**Background**
Builders of small CNC machines, feeders and dosing pumps need to turn a shaft to a known angle and hold it there without a feedback sensor. They want a two-phase hybrid stepper motor with the NEMA 34 face, run from their current-limiting drivers (48 V, 3 A a phase). We expect to make 50,000 a year.

The maker is a mid-sized motor factory with machining, press, moulding, winding, finishing and assembly departments. Regional suppliers offer castings, forgings, sheet metal, plastics, magnets, electronics and standard parts.

**Goals**
- 200 full steps a turn.
- Holding torque of at least 2 N m at 3 A in both phases.
- Speeds up to 1,200 rpm.
- Bearing life of 20,000 h at that speed under the full shaft loads.
- Mass of 2 kg at most.

**Constraints**
- Machine bracket: bore for a 73 mm pilot, 1.6 mm high; four M5 bolts through 5.5 mm holes on a 69.6 mm square, with room for heads and washers behind the face.
- Customers' couplings: 9.525 mm (3/8 inch) bore, on a shaft reaching 31.75 mm from the mounting face, locked by a set screw on a flat at least 20 mm long.
- Shaft loads: 200 N across, 20 mm from the mounting face; 50 N along it either way, without the shaft shifting.
- Room: a bay 100 mm square about the axis and 75 mm deep behind the mounting face, closed at the back and open on one side for the leads.
- Four leads with at least 250 mm free outside. A 10 N tug on any one must not reach its electrical joint.
- Air from -20 to 50 °C. Case at 100 °C at most, holding or running steadily, on a metal bracket equal to an aluminium plate of 200 x 200 x 6 mm.
- Protection to IP40. Workshop air, no liquid spray.
- No servicing of the bearings' grease.

---

## What the shaft and driver ask

I rate the shaft for 60 N along it and for 220 N across, a tenth above the brief, 20 mm ahead of the mounting face. The bearing centres lie 12 and 54.5 mm behind that face, so the front bearing carries 220 x 74.5 / 42.5 = 386 N and the rear one 166 N.

The 3/8 inch shaft is fixed by the couplings. Its worst section is where the cone begins, 21 mm from the load: 220 x 21 / (π x 9.525³ / 32) = 54 MPa. That is low for stainless steel 303, at about 190 MPa proof stress. But the bending reverses at every turn, so fatigue governs: a notch factor of about 2.7 for the cone's sharp corner gives 2.7 x 54 = 146 MPa, against a fatigue strength of about 240 MPa.

At 3 A, two phases must give 2 N m. I aim for a rating of 2.2 N m.

## Two hundred steps from fifty teeth

An axial magnet between two toothed cores makes one core north and the other south. The cores are half a tooth apart. With 50 teeth, four steps move the rotor by one tooth, which gives 200 steps a turn. Eight stator poles stand 45 degrees, or 6.25 tooth pitches, apart, so moving the current to the next phase turns the rotor a quarter pitch.

Each phase has four coils of 38 turns. With an estimated 0.081 mWb of flux swinging in each pole, torque is 1.41 x 50 x 4 x 38 x 3 x 0.000081 = 2.6 N m. The flux has still to be measured.

The shaft must not be magnetic, or it would join the two cores and short the magnet. I choose stainless steel 303, which is non-magnetic and cuts freely.

## Choices that fix the layout

| Choice | Alternative | Why it loses |
|---|---|---|
| Body 65 mm long, stack 29.5 | Fill the 75 mm bay with 10 mm more stack | About 42.5 cm² of steel x 1 cm x 7.65 g/cm³ = 325 g, plus copper: just over 2 kg |
| Bells centred in the stator's bore | Centred on its outer edge | An edge error of 0.05 in place of the spigot's 0.012 would leave about 0.02 of the 0.1 mm air gap |
| 6203 bearings | 6200, which nearly suits the thin shaft | About 13,000 h by the sum below, perhaps 25,000 with kinder factors: too little margin over 20,000 |
| Knurled core seats | Plain press fit | Stamped bores vary by ±0.03; solid interference could reach 0.13 where 0.03 is the least wanted |
| Leads out of the side | Out of the back | They would have to turn within the 10 mm left before the closed panel |

A 6202 would also last long enough. The 6203 about doubles its life and still leaves a 5 mm hub wall inside the 50 mm spigot.

## Keeping a 0.1 mm air gap

The rotor is 49.8 mm across in a 50 mm bore. Both bells sit in that bore on 2 mm high spigots, and each bearing seat is cut in the same chucking as its spigot. The worst errors add up to 0.012 spigot + 0.01 seat + 0.014 outer ring + 0.005 rotor = 0.041 mm. This leaves 0.059 mm before bearing play and run-out.

The cores are ground together on the finished shaft. The stator is honed after winding and varnishing, so neither operation is spoilt by later work.

## Taking thrust without end play

A wave spring behind the rear bearing pushes the rotor forward against the front bell's lip. Its free height is 3.55 mm, its gap 1.6 mm and its rate 43 N/mm: 84 N of preload. I estimate 72 to 90 N over the tolerances, above the 60 N push when it acts alone. A picked shim sets 0.3 mm between the shaft's end and the rear floor. A harder push closes that gap instead of flattening the spring.

For the front bearing I take 0.56 x 386 + 2 x (60 + 90) = 516 N. With a 9.5 kN rating, life is (9,500 / 516)³ = 6,240 million turns, or about 87,000 h at 1,200 rpm.

## Protecting the magnet

A 26 mm collar, 2.1 mm wide, stops each core as it is pressed on. The 2 mm magnet lies loosely round it, with 0.05 mm of epoxy on each face, so the press load passes through steel and not through the brittle ring. The magnet is charged in the closed motor; until then the rotor slides into the bore without being pulled to one side.

## Winding through a 2.6 mm mouth

A 1.8 mm needle passes each mouth with 0.4 mm a side. Each phase is one uncut wire, wound from pin to pin and back, giving two parallel paths of 0.56 mm wire. The 76 wires of a coil fit in eight layers of ten: 8 x 0.61 = 4.9 mm, within a 5.3 mm build.

A phase has 0.59 ohm including its leads. Hot holding loss is 2 x 3² x 0.59 x 1.35 = 14 W.

Crossovers run on the front insulator at two heights, one for each phase. At the rear, a small board for the leads rests on the insulator and is soldered to four pins. A grommet grips each 1.75 mm lead in a 1.4 mm hole, ahead of its solder joint.

## Closing the body inside the square

Four M4 x 60 screws run from the front through the stack into the rear bell, with 8 mm of thread engaged. Head and washer take 3.05 mm of a 3.5 mm pocket, so they stay below the mounting face. At 1.6 N m each screw pulls about 1.6 / (0.2 x 0.004) = 2,000 N. Notched corners behind the flange leave room for M5 heads and 10 mm washers.

## Pieces and processes at 50,000 a year

| Piece | Material | Process and what it asks |
|---|---|---|
| Front and rear bells | Aluminium A380 | Die-cast, tumbled, turned, drilled; rear tapped. Draft, side walls of about 3 mm, 0.4 mm stock |
| Stator | Electrical steel M400-50A | Stamped, interlocked, painted outside, honed. One slot and tooth pattern for the die |
| Rotor cores (2) | Electrical steel M400-50A | Stamped from their own strip, ground on the shaft. Stock outside |
| Magnet | NdFeB | Pressed, sintered, ground, plated. Plain ring |
| Shaft | Stainless steel 303 | Turned, knurled, milled, ground. Centres and shoulder reliefs |
| Insulators (2) | PA6-GF30 | Injection moulded. Thin walls, no undercut; one mould serves both ends |
| Coils (8) | Copper winding | Needle wound in place, varnished |
| Connection board | FR4 | Etched, drilled, routed |
| Grommet | EPDM rubber | Moulded, with pins for the lead holes |

Bought: two shielded 6203 bearings, wave spring, shim, four terminal pins, four tie screws, four toothed lock washers, leads and sleeve.

## Order of assembly

1. Push the insulators into the stator, press in the pins, and wind phase A, then B. Solder, varnish and hone.
2. Pull the leads through the grommet, solder them to the board, and solder the board to the pins.
3. Press on the first core, add the magnet, and press on the second core half a tooth round. Cure, grind, then press on the bearings.
4. Put the spring in the rear bell, then add the wound stator and the rotor.
5. Gauge and add the shim, fit the front bell, and tighten the washers and screws with thread lock.
6. Magnetise and test.

## Check against the brief

- **200 steps:** met, 4 x 50.
- **2 N m holding:** to be tested; calculated 2.6, rated 2.2.
- **1,200 rpm:** to be tested; rated 1,500.
- **20,000 h:** met by calculation, about 87,000 h. Grease life is to be worked out from the bearing maker's chart, at 1,200 rpm and running temperature, and tested.
- **2 kg:** met, 1.7 kg.
- **Bracket and coupling:** met; pilot 73 x 1.6 mm, 5.5 mm holes on a 69.6 mm square, room for 10 mm washers, shaft 9.525 mm thick and 31.75 mm out. The flat is 24 mm long at its full depth, for 20 asked.
- **200 N across:** met for strength, 146 MPa at the notch at 220 N, against about 240. The air gap under this load is to be tested.
- **50 N along:** a pull is met by the front bell's lip. Alone, the push stays below the lowest preload of 72 N. Together with the cross load, which also urges the shaft rearward through the front bearing, I expect a miss: at an estimated 10 degrees of contact, 351 x tan 10° + 50 = 112 N. The wave spring must be stronger, with bearing life worked out anew, and the pair of loads tested. Above the preload the shaft can move 0.3 mm.
- **Bay:** met, 65 of 75 mm deep and 44 of 50 mm from the axis at the grommet.
- **Leads:** 300 mm, met. The 10 N tug is to be tested; I estimate 15 N of grip.
- **Case temperature:** to be tested. About 14 W in the copper and an estimated 8 W in the iron, at an estimated 1 W/K, give 72 °C on the stated bracket. Without a bracket, an estimated 0.36 W/K gives about 111 °C in steady running, so the bracket is a condition of use.
- **Air from -20 to 50 °C:** to be tested.
- **IP40:** to be tested. There is no shaft seal, so the motor is not for wet places.
- **No grease service:** the bearings are shielded and greased for life, but that this life reaches 20,000 h isn't shown yet.
- **50,000 a year:** the processes suit it, but it isn't shown; cycle times, above all for winding, and cost are to be worked out before release.

Two hazards stay open. The small air gap depends on clean, accurate assembly, so a check that the rotor turns freely must be added before step 6. Pulling the rotor out for new bearings can weaken the magnet, so the repair instructions must ask for the closed motor to be magnetised again.

design.py (build123d, millimetres) builds the pieces and their assembly, and ends with product, the parts list, where each made piece names the folder of its shop programs. Its other words: bodies: what moves as one, the first standing still; joins: how the copies of a body hold; joints: a tree, each at 0 in the pose drawn; flexible: thin and springy; order: each copy with the way it comes from, and how far; show: about six seconds of the product at work; stands: false if it is held, hung or bolted down; mounted: what a wall, door or bench holds; in_place: wound, tied or threaded where it sits; yearly: how many are made in a year; spec: the ratings, loads, sizes and flows of such a product; harnesses: wires and cables with their ends, holds and runs, cut to length; tolerances: datums, sizes and fits that matter, by piece.

FILE: design.py
"""NEMA 34 hybrid stepper motor: two phases, 200 steps a turn, 2.2 N m at 3 A."""
import math

from build123d import *


# Body. The z of each piece is the motor's axis, from the flange toward the rear.
SIDE = 85
NOTCH = 29  # from the axis to the flanks of the corner notches
LOBE_R, NOTCH_R = 4.5, 6
FRONT_L, STACK_L, REAR_L = 19.5, 29.5, 16
REAR_Z = FRONT_L + STACK_L
MID_Z = FRONT_L + STACK_L / 2

# NEMA 34 face
FLANGE_T, FLANGE_R, FLANGE_DRAFT = 8, 4.5, 2.5
MOUNT_PITCH, MOUNT_D, MOUNT_SINK = 69.6, 5.5, 6.5
PILOT_D, PILOT_H = 73, 1.6
OPENING_D = 35

# Tie screws: pan head M4 with a No. 2 cross recess (JIS B 1111), on external tooth washers (JIS B 1251)
SCREW_D, SCREW_PITCH, HEAD_D, HEAD_H, HEAD_R = 4, 0.7, 7, 2.6, 1.3
CROSS_L, CROSS_W, CROSS_CORE, CROSS_DEPTH, CROSS_ANGLE = 4.2, 0.8, 2.3, 2.2, 26.5
WASHER_D, WASHER_BORE, WASHER_T, WASHER_TEETH, WASHER_GULLET = 8.5, 4.3, 0.45, 8, 1.3
SCREW_L, SCREW_HOLE, SCREW_LEAD_IN = 60, 4.5, 6
POCKET_W, POCKET_DEPTH = 9.5, 3.5
TIE = Vector(SIDE / 2 - LOBE_R, LOBE_R - NOTCH)
TIES = [quarter * Pos(TIE) for quarter in PolarLocations(0, 4)]
MOUNTS = list(GridLocations(MOUNT_PITCH, MOUNT_PITCH, 2, 2))

# Castings
DRAFT, CORE_DRAFT, PIN_DRAFT = 1, 3, 1.5
STOCK, EDGE, NOSE_R, BLEND = 0.4, 0.3, 0.4, 0.5  # machining stock, broken edges, turned corners, cast edges
WALL, FLOOR, CAST_R, ROOM_R = 3, 2.5, 1, 2.5
LEDGE_Z, RECESS_Z, RECESS_D, RIBS = 5.5, 2, 75, 8  # inside the front bell
SPIGOT_D, SPIGOT_H, SPIGOT_RELIEF = 50, 2, 0.5  # centres a bell in the stator's bore, H6/js6
DISH_D, DISH = 10, 0.5  # run-out for the boring bar in the rear floor
EXIT_W, EXIT_DEPTH = 16, 12.5  # lead notch

# Bearings 6203-2Z C3 (ISO 15) and their wave spring
BEARING_BORE, BEARING_D, BEARING_W, BEARING_R = 17, 40, 12, 0.6
INNER_FACE_D, BEAD_D, SHIELD_D, SHIELD_SINK = 22.6, 31.5, 34, 0.6
INNER_RING_D = 24.4  # behind the shields
WAVE_OD, WAVE_ID, WAVE_T, WAVE_H = 39.6, 33.2, 0.5, 1.9
WAVE_GAP = 1.6  # free height 3.55 at 43 N/mm: 84 N of preload, 72 to 90 over the tolerances
END_PLAY = 0.3  # a harder push sets the shaft's end on the rear floor, with the spring at 97 N
SHIM_OD, SHIM_ID, SHIM_T = 39.8, 35, 0.5  # picked from 0.1 to 1 in tenths to give each motor that play
FRONT_BEARING_Z = 6
REAR_BEARING_Z = 48.5
SHIM_Z = FRONT_BEARING_Z - SHIM_T
SPRING_SEAT_Z = REAR_BEARING_Z + BEARING_W + WAVE_GAP

# Magnetic circuit: the poles stand 6.25 tooth pitches apart, which gives steps of 1.8 degrees
SHEET, RIB_PITCH, RIB_DEPTH = 0.5, 2, 0.12  # every fourth sheet stands back
POLES, POLE_TEETH, ROTOR_TEETH = 8, 6, 50
BORE_D, AIR_GAP, TOOTH_W, TOOTH_H = 50, 0.1, 1.3, 1.3
POLE_W, SHOE, YOKE, MOUTH = 8, 28, 37.5, 2.6  # shoe and yoke from the axis
CORE_L, CORE_BORE = 11, 22
MAGNET_D, MAGNET_BORE, MAGNET_T, BOND = 47, 26.3, 2, 0.05
TOOTH_PITCH = 360 / ROTOR_TEETH
ROTOR_D = BORE_D - 2 * AIR_GAP

# Shaft, 3/8 x 1 1/4 inch
SHAFT_D, SHAFT_OUT, CHAMFER = 9.525, 31.75, 0.5
FLAT_L, FLAT_DEPTH, FLAT_R, FLAT_TURN = 25, 1, 1, 20
CONE_Z = 1  # the 45 degree cone starts here
CENTRE_D, CENTRE_SINK, CENTRE_DEPTH = 1.6, 3.35, 3.5  # DIN 332 A 1.6
JOURNAL_D = BEARING_BORE + 0.01  # the top of k5, rounded
# Each core goes on from its own end, over its own knurl, up to a collar that keeps the press load off the magnet.
SEAT_D, KNURL_D, KNURL_L = CORE_BORE - 0.03, CORE_BORE + 0.06, 8  # straight knurl, drawn plain over its crests
COLLAR_D, COLLAR_W = 26, MAGNET_T + 2 * BOND
RELIEF_W, RELIEF_DEPTH = 1.5, 0.25
COLLAR_FRONT, COLLAR_REAR = MID_Z - COLLAR_W / 2, MID_Z + COLLAR_W / 2
CORE_ZS = (COLLAR_FRONT - CORE_L, COLLAR_REAR)  # 0.7 clear of each hub
SHOULDER_Z = FRONT_BEARING_Z + BEARING_W
SHAFT_END = SPRING_SEAT_Z - END_PLAY
SHAFT_FRONT = [(SHAFT_D / 2 - CHAMFER, -SHAFT_OUT), (SHAFT_D / 2, CHAMFER - SHAFT_OUT), (SHAFT_D / 2, CONE_Z),
               (JOURNAL_D / 2, CONE_Z + (JOURNAL_D - SHAFT_D) / 2), (JOURNAL_D / 2, SHOULDER_Z)]
SHAFT_REAR = [(JOURNAL_D / 2 - CHAMFER, SHAFT_END), (JOURNAL_D / 2, SHAFT_END - 2 * CHAMFER), (JOURNAL_D / 2, REAR_BEARING_Z)]
SEAT_FRONT, SEAT_REAR = ([(SEAT_D / 2 - EDGE, shoulder), (SEAT_D / 2, shoulder + lead_in), (SEAT_D / 2, collar), (COLLAR_D / 2, collar)]
                         for shoulder, lead_in, collar in ((SHOULDER_Z, 2 * CHAMFER, COLLAR_FRONT), (REAR_BEARING_Z, -2 * CHAMFER, COLLAR_REAR)))

# Winding: four coils in series to a phase, of alternating sense. With 0.081 mWb swinging in each pole under load,
# both phases hold 1.41 x 50 teeth x 4 coils x 38 turns x 3 A x 0.081 mWb = 2.6 N m.
# A phase is one uncut wire, wound from its first pin to its second and back again, which makes two paths in parallel.
# A needle of 1.8 clears the mouths by 0.4 a side, and 8 layers of 10 build 4.9 at most.
TURNS, PATHS, WIRE_D, ENAMEL_D, AMPS, VOLTS = 38, 2, 0.56, 0.61, 3, 48
WIRE_MM2 = math.pi * WIRE_D ** 2 / 4
COIL_BUILD, END_BOW = 5.3, 0.35  # the end turns bow clear of the saddles
LINER, LINER_L, LINER_PLAY, LINER_DRAFT, SADDLE_R, CHEEK_H = 1.35, 14.6, 0.15, 0.5, 0.8, 7.4
EYE_W, EYE_L = POLE_W + 2 * LINER, STACK_L + 2 * (LINER + END_BOW)
MEAN_TURN = 2 * (EYE_W + EYE_L) + math.pi * COIL_BUILD
COPPER, HOT, WIRING_OHMS = 1.72e-5, 1.35, 0.04  # ohm mm at 20 C; its rise at 110 C; crossovers, tracks and leads
PHASE_OHMS = POLES / 2 * TURNS * MEAN_TURN * COPPER / (PATHS * WIRE_MM2) + WIRING_OHMS  # 0.59
PIN_W, PIN_L, PIN_Z, PIN_SOCKET, PIN_HOLE = 0.8, 10.5, 1, 1.05, 1.5  # a square pin's corners bite into its socket
POST_D, POST_H, POST_CIRCLE, WRAP_ROOM = 3, 4.5, 77, 12
POSTS = list(PolarLocations(POST_CIRCLE / 2, POLES, 180 / POLES))
PINS = POSTS[2:6]  # beside coils 7, 8, 1 and 2
HORN_W, HORN_SPAN, GUIDE_R = 1.6, 15, 0.4  # two horns on each outer cheek; edges that guide wire are rounded

# Leads: 20 AWG, XLPE for 125 C and 300 V, in the order of the pins
LEADS = {"A-": "green", "B-": "blue", "A+": "black", "B+": "red"}
LEAD_PITCH, LEAD_ROOM = 3.2, 2  # 1.75 across, they pass free between outer cheek and board
INNER_L = 7.5  # from the bared end to the middle of the grommet
FAN_L, SLEEVE_L, TIP_L = 20, 240, 40  # 300 outside the motor: before, in and beyond their sleeve
BOARD_T, BOARD_BORE, BOARD_END, PAD_HOLE, PAD_OUT = 1.2, 55, 8, 1.15, 32.5
BAY_W, BAY_DEPTH, BAY_R = 12, 3, 1  # keeps the board's cut edge off the leads while the grommet is squeezed home
BOARD_Z, LEAD_Z = CHEEK_H + LEAD_ROOM, CHEEK_H + LEAD_ROOM / 2
LEAD_PADS = [Vector(-PAD_OUT, row * LEAD_PITCH) for row in (0.5, 1.5, -1.5, -0.5)]
GROMMET_T, GROMMET_LIP, GROMMET_SQUEEZE, GROMMET_HOLE = 6.3, 1.5, 1.5, 1.4  # squeezed 11%, holes 20% under the leads

ON = (Align.CENTER, Align.CENTER, Align.MIN)
OUTWARD = (Align.MIN, Align.CENTER)


def slope(degrees):
    return math.tan(math.radians(degrees))


def drafted(plan, start, end, angle):
    """A plan drawn out along z from start to end, narrowing by its draft."""
    prisms = []
    for face in plan.faces():
        with BuildPart() as prism:
            extrude(Pos(0, 0, start) * face, end - start, dir=(0, 0, 1))
            draft(prism.faces().filter_by(Plane.XY, reverse=True), Plane.XY.offset(start), math.copysign(angle, end - start))
        prisms.append(prism.part)
    return prisms


def octagon(apothem):
    with BuildSketch() as plan:
        RegularPolygon(apothem, POLES, major_radius=False, rotation=180 / POLES)
    return plan.sketch


def outline(inset=0):
    """The body's square, notched behind the mounting holes."""
    with BuildSketch() as plan:
        for turn in (0, 90):
            Rectangle(SIDE - 2 * inset, 2 * (NOTCH - inset), rotation=turn)
        fillet(plan.vertices().sort_by_distance((0, 0, 0))[:4], NOTCH_R + inset)
        fillet(plan.vertices().sort_by_distance((0, 0, 0))[-8:], LOBE_R - inset)
    return plan.sketch


def coil_room(rim, floor):
    """The hollow of a bell; the four lobes without a screw are cored out too."""
    with BuildPart() as room:
        with BuildSketch(mode=Mode.PRIVATE) as plan:
            add(octagon(SIDE / 2 - WALL))
            with PolarLocations(0, 4):
                Rectangle(SIDE / 2 - WALL, NOTCH - WALL, align=Align.MIN)
            fillet(plan.vertices(), ROOM_R)
        add(drafted(plan, rim, floor, CORE_DRAFT))
        fillet(room.faces().filter_by(Plane.XY).sort_by_distance((0, 0, floor))[0].edges(), CAST_R)
    return room.part


def hub(top, root, seat):
    """A bearing hub as cast: its outside runs from top to root, its bore from top to seat."""
    outer, inner = SPIGOT_D / 2 + STOCK, BEARING_D / 2 - STOCK
    foot = outer + abs(root - top) * slope(PIN_DRAFT)
    floor = inner - abs(seat - top) * slope(PIN_DRAFT)
    buried = root + math.copysign(CAST_R, root - top)
    with BuildPart() as ring:
        with BuildSketch(Plane.XZ) as section:
            Polygon((0, seat), (floor, seat), (inner, top), (outer, top), (foot, root), (foot + 2 * CAST_R, root),
                    (foot + 2 * CAST_R, buried), (0, buried), align=None)
            fillet([section.vertices().sort_by_distance(corner)[0] for corner in ((foot, root, 0), (floor, seat, 0))], CAST_R)
        revolve(axis=Axis.Z)
    return ring.part


def turned_side(depth):
    """What the lathe takes off a bell in one chucking: stator face at z = 0, spigot, and bearing seat to depth."""
    spigot, seat, past = SPIGOT_D / 2, BEARING_D / 2, -SPIGOT_H - EDGE
    with BuildPart() as chips:
        with BuildSketch(Plane.XZ) as section:
            Polygon((0, depth), (seat, depth), (seat, EDGE - SPIGOT_H), (seat + 2 * EDGE, past), (spigot - 2 * EDGE, past),
                    (spigot, EDGE - SPIGOT_H), (spigot, SPIGOT_RELIEF), (YOKE, 0), (SIDE, 0), (SIDE, past), (0, past), align=None)
            fillet([section.vertices().sort_by_distance(corner)[0] for corner in ((seat, depth, 0), (spigot, SPIGOT_RELIEF, 0))], NOSE_R)
        revolve(axis=Axis.Z)
    return chips.part


def shaft_opening():
    with BuildPart() as opening:
        with BuildSketch(Plane.XY.offset(-PILOT_H)):
            Circle(OPENING_D / 2)
        extrude(amount=PILOT_H + SHIM_Z + STOCK, taper=CORE_DRAFT)
        with Locations((0, 0, -PILOT_H)):  # its broken edge
            Cone(OPENING_D / 2 + EDGE, OPENING_D / 2 - EDGE, 2 * EDGE, align=ON)
    return opening.part


def screw_pocket():
    """Open to the side of the flange."""
    with BuildPart() as pocket:
        with BuildSketch(Plane.XY.offset(-STOCK)):
            SlotCenterPoint((POCKET_W, 0), (0, 0), POCKET_W)
        extrude(amount=POCKET_DEPTH + STOCK, taper=CORE_DRAFT)
        fillet(pocket.edges().group_by(Axis.Z)[-1], EDGE)
    return pocket.part


def corner_notches():
    """The room behind the flange's ears."""
    with BuildPart() as room:
        with Locations((0, 0, FLANGE_T)):
            Cylinder(SIDE, FRONT_L, align=ON)
        add(drafted(outline(), FLANGE_T, FLANGE_T + FRONT_L, DRAFT), mode=Mode.SUBTRACT)
        fillet(room.faces().sort_by(Axis.Z)[0].inner_wires().edges(), BLEND)
    return room.part


def front_casting():
    with BuildPart() as bell:
        with BuildSketch(mode=Mode.PRIVATE) as flange:
            RectangleRounded(SIDE, SIDE, FLANGE_R)
        add(drafted(flange, FLANGE_T, -STOCK, FLANGE_DRAFT))
        with Locations(TIES):
            add(screw_pocket(), mode=Mode.SUBTRACT)
        fillet(bell.edges(Select.NEW).filter_by_position(Axis.Z, 0, FLANGE_T), BLEND)
        add(drafted(flange, FLANGE_T, FRONT_L + STOCK, DRAFT))
        add(corner_notches(), mode=Mode.SUBTRACT)
        with BuildSketch(mode=Mode.PRIVATE) as pilot:
            Circle(PILOT_D / 2 + STOCK)
        add(drafted(pilot, -STOCK, -PILOT_H, CORE_DRAFT))
        add(coil_room(FRONT_L + STOCK, LEDGE_Z), mode=Mode.SUBTRACT)
        add(hub(FRONT_L + SPIGOT_H, LEDGE_Z, SHIM_Z + STOCK))
        with BuildSketch(mode=Mode.PRIVATE) as bays:  # between the ribs
            Circle(RECESS_D / 2)
            Circle(SPIGOT_D / 2 + 2 * CAST_R, mode=Mode.SUBTRACT)
            with PolarLocations(0, RIBS):
                Rectangle(SIDE / 2, WALL, align=OUTWARD, mode=Mode.SUBTRACT)
            fillet(bays.vertices(), ROOM_R)
        add(drafted(bays, LEDGE_Z, RECESS_Z, 2 * CORE_DRAFT), mode=Mode.SUBTRACT)
        fillet(bell.edges().filter_by(Plane.XY).filter_by_position(Axis.Z, RECESS_Z - 0.01, RECESS_Z + 0.01), CAST_R)
        add(shaft_opening(), mode=Mode.SUBTRACT)
    return bell.part


def make_front_bell():
    with BuildPart() as bell:
        add(front_casting())
        with Locations(Location((0, 0, FRONT_L), (180, 0, 0))):
            add(turned_side(FRONT_L - SHIM_Z), mode=Mode.SUBTRACT)
        with BuildSketch(Plane.XZ):  # flange face and pilot
            Polygon((PILOT_D / 2 - 2 * EDGE, -PILOT_H - EDGE), (PILOT_D / 2, EDGE - PILOT_H), (PILOT_D / 2, 0), (SIDE, 0),
                    (SIDE, -PILOT_H - EDGE), align=None)
        revolve(axis=Axis.Z, mode=Mode.SUBTRACT)
        with Locations(MOUNTS), Locations(Rot(180, 0, 0)):
            CounterSinkHole(MOUNT_D / 2, MOUNT_SINK / 2, counter_sink_angle=90)
        with Locations(TIES):
            Hole(SCREW_HOLE / 2)
    return bell.part


def lead_notch():
    with BuildPart() as notch:
        with BuildSketch(Plane.XY.offset(-STOCK)):
            with Locations(((WALL - SIDE) / 2, 0)):
                Rectangle(3 * WALL, EXIT_W)
        extrude(amount=EXIT_DEPTH + STOCK, taper=CORE_DRAFT)
    return notch.part


def rear_casting():
    seat = SPRING_SEAT_Z - REAR_Z - STOCK
    with BuildPart() as bell:
        add(drafted(outline(), -STOCK, REAR_L, DRAFT))
        fillet(bell.edges().group_by(Axis.Z)[-1], BLEND)
        add(coil_room(-STOCK, REAR_L - FLOOR), mode=Mode.SUBTRACT)
        add(hub(-SPIGOT_H, REAR_L - FLOOR, seat))
        with BuildSketch(Plane.XY.offset(seat)):
            Circle(DISH_D / 2)
        extrude(amount=STOCK + DISH, taper=30, mode=Mode.SUBTRACT)
        add(lead_notch(), mode=Mode.SUBTRACT)
    return bell.part


def make_rear_bell():
    with BuildPart() as bell:
        add(rear_casting())
        add(turned_side(SPRING_SEAT_Z - REAR_Z), mode=Mode.SUBTRACT)
        with Locations(TIES), Locations(Rot(180, 0, 0)):  # tapped M4
            CounterBoreHole(SCREW_D / 2, SCREW_HOLE / 2, SCREW_LEAD_IN)
    return bell.part


def slots(inset=0, corner=SHEET):
    """The eight winding slots between poles, shoes and yoke."""
    with BuildSketch() as plan:
        add(octagon(YOKE - inset))
        add(octagon(SHOE + inset), mode=Mode.SUBTRACT)
        with PolarLocations(0, POLES):
            Rectangle(SIDE / 2, POLE_W + 2 * inset, align=OUTWARD, mode=Mode.SUBTRACT)
        if corner:
            fillet(plan.vertices(), corner)
    return plan.sketch


def mouths():
    """The gaps between the shoes, which pass the winding needle."""
    with BuildSketch() as plan:
        with PolarLocations(SHOE, POLES, 180 / POLES):
            Rectangle(YOKE - SHOE, MOUTH)
    return plan.sketch


def make_stator(stock=0):
    gullet = math.pi * BORE_D / ROTOR_TEETH - TOOTH_W
    with BuildPart() as stator:
        extrude(outline(RIB_DEPTH), STACK_L)
        with BuildSketch(*[Plane.XY.offset(z) for z in range(0, int(STACK_L), RIB_PITCH)]):
            add(outline())
        extrude(amount=RIB_PITCH - SHEET)
        with BuildSketch():
            Circle(BORE_D / 2 - stock)
            add([slots(), mouths()])
            with PolarLocations(0, POLES, -TOOTH_PITCH * (POLE_TEETH - 2) / 2):
                with PolarLocations(BORE_D / 2, POLE_TEETH - 1, angular_range=TOOTH_PITCH * (POLE_TEETH - 1)):
                    SlotOverall(2 * TOOTH_H, gullet)
            with Locations(TIES):
                Circle(SCREW_HOLE / 2)
        extrude(amount=STACK_L, mode=Mode.SUBTRACT)
    return stator.part


def make_rotor_core(stock=0):
    gullet = math.pi * ROTOR_D / ROTOR_TEETH - TOOTH_W
    with BuildPart() as core:
        with BuildSketch():
            Circle(ROTOR_D / 2 + stock)
            Circle(CORE_BORE / 2, mode=Mode.SUBTRACT)
            with PolarLocations(ROTOR_D / 2, ROTOR_TEETH):
                SlotOverall(2 * TOOTH_H, gullet, mode=Mode.SUBTRACT)
        extrude(amount=CORE_L)
    return core.part


def make_magnet(stock=0):
    with BuildPart() as magnet:
        Cylinder(MAGNET_D / 2, MAGNET_T + 2 * stock)
        Hole(MAGNET_BORE / 2 - stock)
    return magnet.part


def make_shaft():
    with BuildPart() as shaft:
        with BuildSketch(Plane.XZ):
            Polygon((0, -SHAFT_OUT), *SHAFT_FRONT, *SEAT_FRONT, *reversed(SHAFT_REAR + SEAT_REAR), (0, SHAFT_END), align=None)
            with Locations([(JOURNAL_D / 2 - RELIEF_DEPTH, z) for z in (SHOULDER_Z - RELIEF_W, REAR_BEARING_Z)]):
                Rectangle(2 * RELIEF_DEPTH, RELIEF_W, align=Align.MIN, mode=Mode.SUBTRACT)  # grinding reliefs
        revolve(axis=Axis.Z)
        with Locations([(0, 0, z + CORE_L / 2) for z in CORE_ZS]):
            Cylinder(KNURL_D / 2, KNURL_L)
        with BuildSketch(Plane.YZ):  # the flat
            with Locations((FLAT_DEPTH - SHAFT_D / 2, FLAT_L - SHAFT_OUT)):
                RectangleRounded(SHAFT_D, 2 * FLAT_L, FLAT_R, align=Align.MAX)
        extrude(amount=SHAFT_D, both=True, mode=Mode.SUBTRACT)
        with Locations(Location((0, 0, -SHAFT_OUT), (180, 0, 0)), Pos(0, 0, SHAFT_END)):
            CounterSinkHole(CENTRE_D / 2, CENTRE_SINK / 2, CENTRE_DEPTH, counter_sink_angle=60)
    return shaft.part


def make_insulator():
    """One of two like halves: z = 0 lies on the stack's end, the liners reach down into the slots."""
    with BuildPart() as insulator:
        with BuildSketch([Plane.YZ.rotated((0, 0, n * 360 / POLES)).offset(SHOE + LINER / 2) for n in range(POLES)]):
            RectangleRounded(EYE_W, 2 * LINER, SADDLE_R)  # saddles over the ends of the poles
        extrude(amount=YOKE - SHOE - LINER)
        split(bisect_by=Plane.XY)
        for outer, inner, height in ((YOKE - LINER_PLAY, YOKE - LINER, CHEEK_H), (SHOE + LINER, SHOE + LINER_PLAY, BOARD_Z)):
            with BuildSketch(mode=Mode.PRIVATE) as cheeks:  # they hold the end turns
                add(octagon(outer))
                add([octagon(inner), mouths()], mode=Mode.SUBTRACT)
            add(drafted(cheeks, 0, height, LINER_DRAFT))
        with BuildSketch(mode=Mode.PRIVATE) as liners:
            add(slots(LINER_PLAY))
            add([slots(LINER, corner=0), mouths()], mode=Mode.SUBTRACT)
        add(drafted(liners, 0, -LINER_L, LINER_DRAFT))
        with BuildSketch(Plane.XY.offset(POST_H)), Locations(POSTS):  # here the needle wraps a pin, or leads a crossover out
            Circle(WRAP_ROOM / 2)
        extrude(amount=CHEEK_H, taper=-CORE_DRAFT, mode=Mode.SUBTRACT)
        fillet(insulator.edges(Select.NEW).filter_by_position(Axis.Z, POST_H + GUIDE_R, CHEEK_H - GUIDE_R), GUIDE_R)
        with BuildSketch(mode=Mode.PRIVATE) as horns:  # at the front they hold phase B's crossovers, at the rear they carry the board
            with PolarLocations(YOKE - (LINER + LINER_PLAY) / 2, POLES), GridLocations(0, HORN_SPAN - HORN_W, 1, 2):
                RectangleRounded(LINER - LINER_PLAY, HORN_W, GUIDE_R)
        add(drafted(horns, 0, BOARD_Z, LINER_DRAFT))
        with BuildSketch(), Locations(POSTS):
            Circle(POST_D / 2)
        extrude(amount=POST_H, taper=LINER_DRAFT)
        with Locations((0, 0, POST_H)), Locations(POSTS):
            Hole(PIN_SOCKET / 2, POST_H - PIN_Z)
    return insulator.part


def make_terminal_pin():
    with BuildPart() as pin:
        Box(PIN_W, PIN_W, PIN_L, align=ON)
        chamfer(pin.edges().filter_by(Plane.XY), PIN_W / 4)
    return pin.part


def make_coil():
    """The room that the turns fill; z runs along the pole."""
    with BuildPart() as coil:
        with BuildSketch():
            RectangleRounded(EYE_L + 2 * COIL_BUILD, EYE_W + 2 * COIL_BUILD, SADDLE_R + COIL_BUILD)
            RectangleRounded(EYE_L, EYE_W, SADDLE_R, mode=Mode.SUBTRACT)
        extrude(amount=YOKE - SHOE - 2 * LINER)
    return coil.part


def make_board():
    """An arc over three poles: it lies on their inner cheeks and horns, and is soldered to the four pins."""
    with BuildPart() as board:
        with BuildSketch() as plan:
            add(octagon(YOKE))
            Circle(BOARD_BORE / 2, mode=Mode.SUBTRACT)
            split(bisect_by=Plane.YZ.offset(-BOARD_END), keep=Keep.BOTTOM)
            fillet(plan.vertices(), ROOM_R)
            with Locations((-YOKE, 0)):
                RectangleRounded(2 * BAY_DEPTH, BAY_W, BAY_R, mode=Mode.SUBTRACT)
        extrude(amount=BOARD_T)
        with Locations(PINS):
            Hole(PIN_HOLE / 2)
        with Locations(LEAD_PADS):
            Hole(PAD_HOLE / 2)
    return board.part


def make_grommet():
    """Grips the four leads and slides into the lead notch, its lip proud of the bell's side; drawn at its free height."""
    with BuildPart() as grommet:
        with BuildSketch(), Locations((-SIDE / 2 - GROMMET_LIP, 0)):
            RectangleRounded(GROMMET_T, EXIT_W + 2 * GROMMET_LIP, 0.6, align=OUTWARD)
        extrude(amount=EXIT_DEPTH, taper=LINER_DRAFT)
        add(rear_casting(), mode=Mode.SUBTRACT)
        with BuildSketch(), Locations((BLEND - SIDE / 2, 0)):  # the stator squeezes this pad, which stays clear of the joint
            Rectangle(WALL, EXIT_W - GROMMET_SQUEEZE, align=OUTWARD)
        extrude(amount=-GROMMET_SQUEEZE, taper=15)
        with BuildSketch(Plane.YZ), Locations([(pad.Y, LEAD_Z) for pad in LEAD_PADS]):
            Circle(GROMMET_HOLE / 2)
        extrude(amount=-SIDE, mode=Mode.SUBTRACT)
    return grommet.part


def make_inner_ring():
    with BuildPart() as ring:
        Cylinder(INNER_FACE_D / 2, BEARING_W, align=ON)
        with Locations((0, 0, 2 * SHIELD_SINK)):
            Cylinder(INNER_RING_D / 2, BEARING_W - 4 * SHIELD_SINK, align=ON)
        Hole(BEARING_BORE / 2)
        chamfer(ring.edges().filter_by(GeomType.CIRCLE).sort_by(SortBy.RADIUS)[:2], EDGE)
    return ring.part


def make_outer_ring():
    """With its two shields, each crimped in by a slit bead."""
    with BuildPart() as ring:
        Cylinder(BEARING_D / 2, BEARING_W, align=ON)
        fillet(ring.edges().filter_by(GeomType.CIRCLE), BEARING_R)
        Hole(INNER_FACE_D / 2 + EDGE)
        with Locations((0, 0, SHIELD_SINK + EDGE)):
            Cylinder(INNER_RING_D / 2 + 0.02, BEARING_W - 2 * (SHIELD_SINK + EDGE), align=ON, mode=Mode.SUBTRACT)
        with BuildSketch(Plane.XY, Plane.XY.offset(BEARING_W - SHIELD_SINK)):
            Circle(SHIELD_D / 2)
            Circle(SHIELD_D / 2 - EDGE, mode=Mode.SUBTRACT)
            Circle(BEAD_D / 2)
            with PolarLocations(0, 8):
                Rectangle((SHIELD_D - EDGE) / 2, 0.5, align=OUTWARD)
        extrude(amount=SHIELD_SINK, mode=Mode.SUBTRACT)
    return ring.part


def make_wave_spring():
    rise = (WAVE_H - WAVE_T) / 2
    turns = [math.radians(a) for a in range(0, 360, 10)]
    rims = [Edge.make_spline([(d / 2 * math.cos(a), d / 2 * math.sin(a), rise + rise * math.cos(3 * a)) for a in turns], periodic=True)
            for d in (WAVE_ID, WAVE_OD)]
    with BuildPart() as spring:
        extrude(Face.make_surface_from_curves(*rims), amount=WAVE_T, dir=(0, 0, 1))
    return spring.part


def make_shim():
    with BuildPart() as shim:
        Cylinder(SHIM_OD / 2, SHIM_T, align=ON)
        Hole(SHIM_ID / 2)
    return shim.part


def make_tie_screw():
    with BuildPart() as recess:
        with BuildSketch():
            Rectangle(CROSS_CORE, CROSS_CORE, rotation=45)
            for turn in (0, 90):
                Rectangle(HEAD_D, CROSS_W, rotation=turn)
        extrude(amount=CROSS_DEPTH)
        Cone(CROSS_L / 2 - CROSS_DEPTH * slope(CROSS_ANGLE), CROSS_L / 2, CROSS_DEPTH, align=ON, mode=Mode.INTERSECT)
    with BuildPart() as screw:
        Cylinder(HEAD_D / 2, HEAD_H, align=ON)
        fillet(screw.edges().sort_by(Axis.Z)[-1], HEAD_R)
        with Locations((0, 0, HEAD_H - CROSS_DEPTH)):
            add(recess.part, mode=Mode.SUBTRACT)
        with Locations((0, 0, -SCREW_L)):
            Cylinder(SCREW_D / 2, SCREW_L, align=ON)
        chamfer(screw.edges().sort_by(Axis.Z)[0], CHAMFER)
    return screw.part


def make_lock_washer():
    """Its twisted teeth are drawn pressed flat."""
    with BuildPart() as washer:
        with BuildSketch():
            Circle(WASHER_D / 2)
            Circle(WASHER_BORE / 2, mode=Mode.SUBTRACT)
            with PolarLocations(WASHER_D / 2, WASHER_TEETH):
                SlotOverall(2 * WASHER_GULLET, WASHER_GULLET, mode=Mode.SUBTRACT)
        extrude(amount=WASHER_T)
    return washer.part


def at(z, turn=0):
    """A place on the motor's axis, z behind the flange; the motor lies on its side."""
    return Location((0, z, SIDE / 2), (-90, 0, turn))


def point(xy, z):
    return list((at(z) * Pos(xy)).position)


def by_pole(pole, out, aside, z):
    """A point given by a pole's number, the distance out along that pole, and the distance aside toward the next."""
    return Vector(point(Vector(-out, -aside).rotate(Axis.Z, pole * 360 / POLES), z))


if __name__ == "__main__":
    core, insulator, coil, screw = make_rotor_core(), make_insulator(), make_coil(), make_tie_screw()
    inner_ring, outer_ring, pin, washer = make_inner_ring(), make_outer_ring(), make_terminal_pin(), make_lock_washer()
    assembly = Compound(children=[
        at(0) * make_front_bell(),  # Front bell-1
        at(FRONT_L) * make_stator(),  # Stator-1
        at(REAR_Z) * make_rear_bell(),  # Rear bell-1
        at(FRONT_L) * Rot(180, 0, 0) * insulator,  # Insulator-1
        at(REAR_Z) * insulator,  # Insulator-2
        *[at(MID_Z) * pole * Rot(0, 90, 0) * coil for pole in PolarLocations(SHOE + LINER, POLES, 180)],  # Coil
        *[at(REAR_Z + PIN_Z) * post * pin for post in PINS],  # Terminal pin
        at(REAR_Z + BOARD_Z) * make_board(),  # Connection board-1
        at(REAR_Z) * make_grommet(),  # Grommet-1
        at(0, FLAT_TURN) * make_shaft(),  # Shaft-1
        at(CORE_ZS[0]) * core,  # Rotor core-1
        at(MID_Z) * make_magnet(),  # Magnet-1
        at(CORE_ZS[1], TOOTH_PITCH / 2) * core,  # Rotor core-2
        *[at(z) * inner_ring for z in (FRONT_BEARING_Z, REAR_BEARING_Z)],  # Bearing inner ring
        *[at(z) * outer_ring for z in (FRONT_BEARING_Z, REAR_BEARING_Z)],  # Bearing outer ring
        at(SPRING_SEAT_Z - WAVE_H) * make_wave_spring(),  # Wave spring-1
        at(SHIM_Z) * make_shim(),  # Shim-1
        *[at(POCKET_DEPTH - WASHER_T) * tie * washer for tie in TIES],  # Lock washer
        *[at(POCKET_DEPTH - WASHER_T) * tie * Rot(180, 0, 0) * screw for tie in TIES],  # Tie screw
    ])

COILS = [f"Coil-{n + 1}" for n in range(POLES)]
SCREWS, WASHERS = ([f"{piece}-{n + 1}" for n in range(len(TIES))] for piece in ("Tie screw", "Lock washer"))
TERMINALS = [f"Terminal pin-{n + 1}" for n in range(len(PINS))]
FRONT, REAR, LEFT = [0, -1, 0], [0, 1, 0], [-1, 0, 0]
M4 = {"d": SCREW_D, "pitch": SCREW_PITCH}

# The crossovers are pulled taut behind the other phase's pole, at the front, 1 clear of the bell, and are varnished there.
# Phase A lies low, round the cheek; phase B, wound after it, lies on top of the cheek, round the horns
LAST_TURN, BEHIND_CHEEK = YOKE - LINER - ENAMEL_D, YOKE - LINER_PLAY + ENAMEL_D / 2
LOW, HIGH = POST_H + ENAMEL_D, CHEEK_H + ENAMEL_D
PIN_OUT, PIN_ASIDE, _ = POSTS[0].position
CHEEK_END = PIN_ASIDE - WRAP_ROOM / 2
PIN_OF = dict(zip(LEADS, TERMINALS))


def phase(name, first, coil_aside, coil_z, guide_aside, guide_z):
    """The winding wire outside the coils: from the plus pin to the first coil, on from coil to coil, and to the minus pin."""
    poles, ends, runs, cables = range(first, POLES, 2), {}, [], []

    def link(net, copies, *way):
        """Both paths' wires, side by side."""
        start, end = copies
        for label, here, onward in ((start, way[0], way[1]), (end, way[-1], way[-2])):
            ends[label] = {"on": copies[label], "by": "lead" if copies[label] in COILS else "solder",
                           "at": here, "out": (onward - here).normalized(), "row": REAR, "pitch": ENAMEL_D}
        runs.append({"via": [start, *way[1:-1], end], "dressed": True})
        for path in range(1, PATHS + 1):
            cables.append({"kind": f"1x{WIRE_MM2:.2f} enamelled winding wire, orange", "d": ENAMEL_D, "from": start, "to": end,
                           "cores": [[net, str(path), str(path), "orange", AMPS / PATHS]]})

    for net, n in ((f"{name}+", poles[0]), (f"{name}-", poles[-1])):  # drawn without their two wraps round the pin
        link(net, {f"coil {n + 1} {net}": COILS[n], f"pin {net}": PIN_OF[net]},
             by_pole(n, LAST_TURN, CHEEK_END, REAR_Z + LOW), by_pole(n, PIN_OUT, PIN_ASIDE - PIN_W / 2, REAR_Z + LOW))
    for k, n in enumerate(poles[:-1], 1):
        net = f"{name}{k}"
        link(net, {f"coil {m + 1} {net}": COILS[m] for m in (n, n + 2)},
             by_pole(n, LAST_TURN, coil_aside, FRONT_L - coil_z),
             *[by_pole(n + 1, BEHIND_CHEEK, side * (guide_aside + ENAMEL_D / 2), FRONT_L - guide_z) for side in (-1, 1)],
             by_pole(n + 2, LAST_TURN, -coil_aside, FRONT_L - coil_z))
    return {"name": f"Phase {name}", "after": COILS[first], "ends": ends, "runs": runs, "cables": cables}


# Each lead's bared end is bent up through the board and soldered; its own hole in the squeezed grommet takes the pull.
GRIP = GROMMET_T / 2
GRIP_X = GRIP - GROMMET_LIP - SIDE / 2
leads = {
    "name": "Leads", "after": "Grommet-1",
    "ends": {**{f"pad {net}": {"board": "Connection board-1", "ref": f"J{k}", "out": [-1, -0.4, 0]} for k, net in enumerate(LEADS, 1)},
             "driver": {"by": "open", "at": [-40, 140, 2], "out": [-3, 4, 0], "row": [4, 3, 0], "pitch": LEAD_PITCH}},
    "holds": {**{f"grip {net}": {"by": "Grommet-1", "at": point((GRIP_X, pad.Y), REAR_Z + LEAD_Z), "along": LEFT}
                 for net, pad in zip(LEADS, LEAD_PADS)},
              "sleeve start": {"at": [-62.5, 60, 41], "along": [-3, 1, -1]},
              "sleeve end": {"at": [-64, 172, 3], "along": [3, -4, 0]}},
    "runs": [*[[f"pad {net}", INNER_L, f"grip {net}", GRIP + FAN_L, "sleeve start"] for net in LEADS],
             {"via": ["sleeve start", SLEEVE_L, [-105, 85, 20], [-138, 135, 6], [-115, 188, 4], "sleeve end"], "cover": "sleeve"},
             ["sleeve end", TIP_L, "driver"]],
    "wires": [[net, f"pad {net}.1", f"driver.{k}", f"AWG20 XLPE {LEADS[net]}", AMPS] for k, net in enumerate(sorted(LEADS), 1)],
}

product = {
    "name": "NEMA 34 hybrid stepper motor",
    "yearly": 50000,
    "pieces": {
        "Front bell": {"folder": "front_bell", "material": "aluminium A380", "finish": "aluminium"},
        "Rear bell": {"folder": "rear_bell", "material": "aluminium A380", "finish": "aluminium",
                      "threads": [{"male": False, **M4, "from": tie.position + (0, 0, SCREW_LEAD_IN), "to": tie.position + (0, 0, REAR_L)}
                                  for tie in TIES]},
        # Stator and cores are stacks of sheets, drawn solid and without their interlock dimples
        "Stator": {"folder": "stator", "material": "electrical steel M400-50A", "finish": "black paint"},  # outside only
        "Insulator": {"folder": "insulator", "material": "PA6-GF30", "finish": "white plastic"},
        "Coil": {"folder": "coil", "material": "copper winding", "finish": "copper"},
        "Terminal pin": {"bought": "square terminal pin 0.8 x 0.8 x 10.5, tinned brass", "material": "brass", "finish": "tin", "grams": 0.06},
        "Connection board": {"folder": "board", "material": "FR4", "finish": "green plastic"},
        "Grommet": {"folder": "grommet", "material": "rubber EPDM", "finish": "black rubber"},
        "Shaft": {"folder": "shaft", "material": "stainless steel 303", "finish": "stainless steel"},
        "Rotor core": {"folder": "rotor_core", "material": "electrical steel M400-50A", "finish": "ground steel"},
        "Magnet": {"folder": "magnet", "material": "magnet NdFeB", "finish": "nickel"},
        "Bearing inner ring": {"bought": "BEARING 6203"},  # 6203-2Z C3: shielded and greased for life
        "Bearing outer ring": {"bought": "BEARING 6203"},
        "Wave spring": {"bought": "wave spring washer for bearing 6203, 39.6 x 33.2 x 0.5, 70 N", "material": "spring steel",
                        "finish": "bright steel", "grams": 1.4, "flexible": True},  # drawn at its 70 N height, fitted 0.3 flatter
        "Shim": {"bought": "bearing shim ring 35 x 39.8 x 0.5", "material": "steel", "finish": "steel", "grams": 1.1},
        "Lock washer": {"bought": "external tooth lock washer JIS B 1251, 4.3 x 8.5 x 0.45", "material": "spring steel",
                        "finish": "blackened steel", "grams": 0.1},
        "Tie screw": {"bought": "cross recess pan head screw JIS B 1111 M4x60, class 8.8", "material": "steel", "finish": "blackened steel",
                      "grams": 5.3, "threads": [{"male": True, **M4, "from": [0, 0, 0], "to": [0, 0, -SCREW_L]}]},
    },
    "bodies": {"frame": ["Front bell-1"],
               "rotor": ["Shaft-1", "Rotor core-1", "Rotor core-2", "Magnet-1", "Bearing inner ring-1", "Bearing inner ring-2"]},
    "joins": [
        *[[f"{piece}-{n}", "Shaft-1", "press"] for piece in ("Rotor core", "Bearing inner ring") for n in (1, 2)],
        *[["Magnet-1", f"Rotor core-{n}", "glue"] for n in (1, 2)],  # epoxy
        *[[name, f"Insulator-{n}", "glue"] for name in ("Stator-1", *COILS) for n in (1, 2)],  # wound tight and varnished
        *[[name, "Insulator-2", "press"] for name in TERMINALS],
        *[["Connection board-1", name, "solder"] for name in TERMINALS],
        *[[name, "Rear bell-1", "glue"] for name in SCREWS],  # screwed to 1.6 N m with removable thread lock
    ],
    "joints": [{"name": "shaft", "type": "hinge", "on": "frame", "moves": "rotor", "at": [0, MID_Z, SIDE / 2], "axis": REAR}],
    "harnesses": [phase("A", 0, coil_aside=CHEEK_END, coil_z=LOW, guide_aside=CHEEK_END, guide_z=LOW),
                  phase("B", 1, coil_aside=EYE_W / 2, coil_z=CHEEK_H, guide_aside=HORN_SPAN / 2, guide_z=HIGH), leads],
    "order": [
        {"group": "lead set", "steps": [
            {"put": ["Connection board-1"]},
            {"put": ["Grommet-1"], "from": LEFT, "travel": 10}]},  # the leads' short ends are pulled through it, then soldered
        {"group": "wound stator", "steps": [
            {"put": ["Stator-1"]},
            {"put": ["Insulator-1"], "from": FRONT, "travel": 30},
            {"put": ["Insulator-2"], "from": REAR, "travel": 30},
            {"put": TERMINALS, "from": REAR, "travel": 15},
            {"put": COILS[0::2], "in_place": "wound"},  # phase A
            {"put": COILS[1::2], "in_place": "wound"},  # phase B; then the wraps are soldered, the coils varnished, and the bore honed last
            {"put": ["@lead set"], "from": REAR, "travel": 20}]},
        {"group": "rotor", "steps": [
            {"put": ["Shaft-1"]},
            {"put": ["Rotor core-1"], "from": FRONT, "travel": 70},  # about 4 kN, with epoxy on the seat
            {"put": ["Magnet-1"], "from": REAR, "travel": 40},  # magnetised last, in the closed motor
            {"put": ["Rotor core-2"], "from": REAR, "travel": 40},  # a fixture sets it half a tooth round
            # Once cured, both cores are ground in one pass between the shaft's centres, washed and oiled.
            {"put": ["Bearing inner ring-1", "Bearing outer ring-1"], "from": FRONT, "travel": 60},
            {"put": ["Bearing inner ring-2", "Bearing outer ring-2"], "from": REAR, "travel": 25}]},
        {"put": ["Rear bell-1"]},
        {"put": ["Wave spring-1"], "from": FRONT, "travel": 30},
        {"put": ["@wound stator"], "from": FRONT, "travel": 40},  # the spigot enters before the grommet is touched
        {"put": ["@rotor"], "from": FRONT, "travel": 70},
        {"put": ["Shim-1"], "from": FRONT, "travel": 45},  # gauged from the stator's face, with stator and rotor pushed home
        {"put": ["Front bell-1"], "from": FRONT, "travel": 65},
        {"put": WASHERS, "from": FRONT, "travel": 10},
        {"put": SCREWS, "from": FRONT, "travel": 65},
    ],
    "show": [
        *[{"move": {"shaft": n * TOOTH_PITCH / 4}, "seconds": 0.25} for n in range(1, 5)],  # four full steps: one tooth
        *[{"move": {"shaft": angle}, "seconds": 0.6} for angle in (90, 180, 270, 360)],  # indexing
        {"move": {"shaft": -360}, "seconds": 2.6, "steady": True},
    ],
    "stands": False, "mounted": ["Front bell-1"],  # bolted by its flange in use; unbolted it lies steady on a side
    "tolerances": {  # an even air gap: spigot 0.012 + seat 0.01 + outer ring 0.014 + rotor 0.005 = 0.041 off centre at worst
        "Front bell": {"datums": [[SIDE / 2 - WALL / 2, 0, FRONT_L], [SPIGOT_D / 2, 0, FRONT_L + EDGE]], "features": [
            {"at": [SPIGOT_D / 2, 0, FRONT_L + EDGE], "size": "js6"},
            {"at": [BEARING_D / 2, 0, FRONT_BEARING_Z + BEARING_W / 2], "size": "H6", "position": 0.02, "ra": 0.8},
            {"at": [(SHIM_ID + SHIM_OD) / 4, 0, SHIM_Z], "place": 0.05},
            {"at": [(SPIGOT_D + BEARING_D) / 4, 0, FRONT_L + SPIGOT_H], "place": 0.05},
            {"at": [PILOT_D / 2, 0, -PILOT_H / 2], "size": "h7", "position": 0.08}]},
        "Rear bell": {"datums": [[SIDE / 2 - WALL / 2, 0, 0], [SPIGOT_D / 2, 0, -EDGE]], "features": [
            {"at": [SPIGOT_D / 2, 0, -EDGE], "size": "js6"},
            {"at": [BEARING_D / 2, 0, BEARING_W / 2], "size": "H6", "position": 0.02, "ra": 0.8},
            {"at": [(SPIGOT_D + BEARING_D) / 4, 0, -SPIGOT_H], "place": 0.05},
            {"at": [WAVE_ID / 2, 0, SPRING_SEAT_Z - REAR_Z], "place": 0.05}]},
        "Stator": {"datums": [[SIDE / 2 - WALL / 2, 0, 0]], "features": [
            {"at": [0, 0, STACK_L / 2], "d": BORE_D, "size": "H6"},
            {"at": [SIDE / 2 - WALL / 2, 0, STACK_L], "place": SHEET / 2}]},
        "Rotor core": {"datums": [[COLLAR_D / 2, 0, 0]], "features": [
            {"at": [0, 0, CORE_L / 2], "d": ROTOR_D, "size": "h6", "position": 0.01},  # on the finished rotor, to its journals
            {"at": [CORE_BORE / 2, 0, CORE_L / 2], "size": [-0.03, 0.03]},
            {"at": [COLLAR_D / 2, 0, CORE_L], "place": 0.15}]},
        "Shaft": {"datums": [[COLLAR_D / 2 - 1, 0, COLLAR_REAR], [JOURNAL_D / 2, 0, REAR_BEARING_Z + BEARING_W / 2]], "features": [
            {"at": [SHAFT_D / 2, 0, 0], "size": "h6", "position": 0.02},
            {"at": [JOURNAL_D / 2, 0, FRONT_BEARING_Z + BEARING_W / 2], "size": "h5", "position": 0.01},
            {"at": [JOURNAL_D / 2, 0, REAR_BEARING_Z + BEARING_W / 2], "size": "h5"},
            *[{"at": [KNURL_D / 2, 0, z + CORE_L / 2], "size": [0, 0.04]} for z in CORE_ZS],
            {"at": [COLLAR_D / 2 - 1, 0, COLLAR_FRONT], "place": 0.04},
            {"at": [JOURNAL_D / 2 + 1, 0, REAR_BEARING_Z], "place": 0.03},
            {"at": [JOURNAL_D / 4, 0, SHAFT_END], "place": 0.03}]},
        "Magnet": {"datums": [[MAGNET_D / 2 - 1, 0, -MAGNET_T / 2]], "features": [{"at": [MAGNET_D / 2 - 1, 0, MAGNET_T / 2], "place": 0.02}]},
    },
    "spec": {
        "size": [SIDE + GROMMET_LIP, SHAFT_OUT + REAR_Z + REAR_L, SIDE], "grams": 1700,
        "mates": [["Front bell-1", "NEMA 34 motor"]],
        "volts": VOLTS, "watts": round(2 * AMPS ** 2 * PHASE_OHMS * HOT),  # the driver's supply, and the hot copper loss when holding
        # In air of 50 C the case holds at 90 C unmounted (0.36 W/K). Running adds 8 W in the iron, and in steady duty
        # asks for a metal bracket: 72 C on an aluminium plate of 200 x 200 x 6 (1 W/K in all). Insulation class B.
        "ip": 40, "rpm": 1500, "celsius": [-20, 100],  # 100 is the limit of the case
        "loads": [{"joint": "shaft", "newton_metres": 2.2},  # holding torque; it falls with speed
                  {"on": "Shaft-1", "newtons": 220, "way": [0, 0, -1], "at": [0, -20, SIDE / 2]},
                  {"on": "Shaft-1", "newtons": 60, "way": REAR, "at": [0, -SHAFT_OUT, SIDE / 2]}],
    },
}
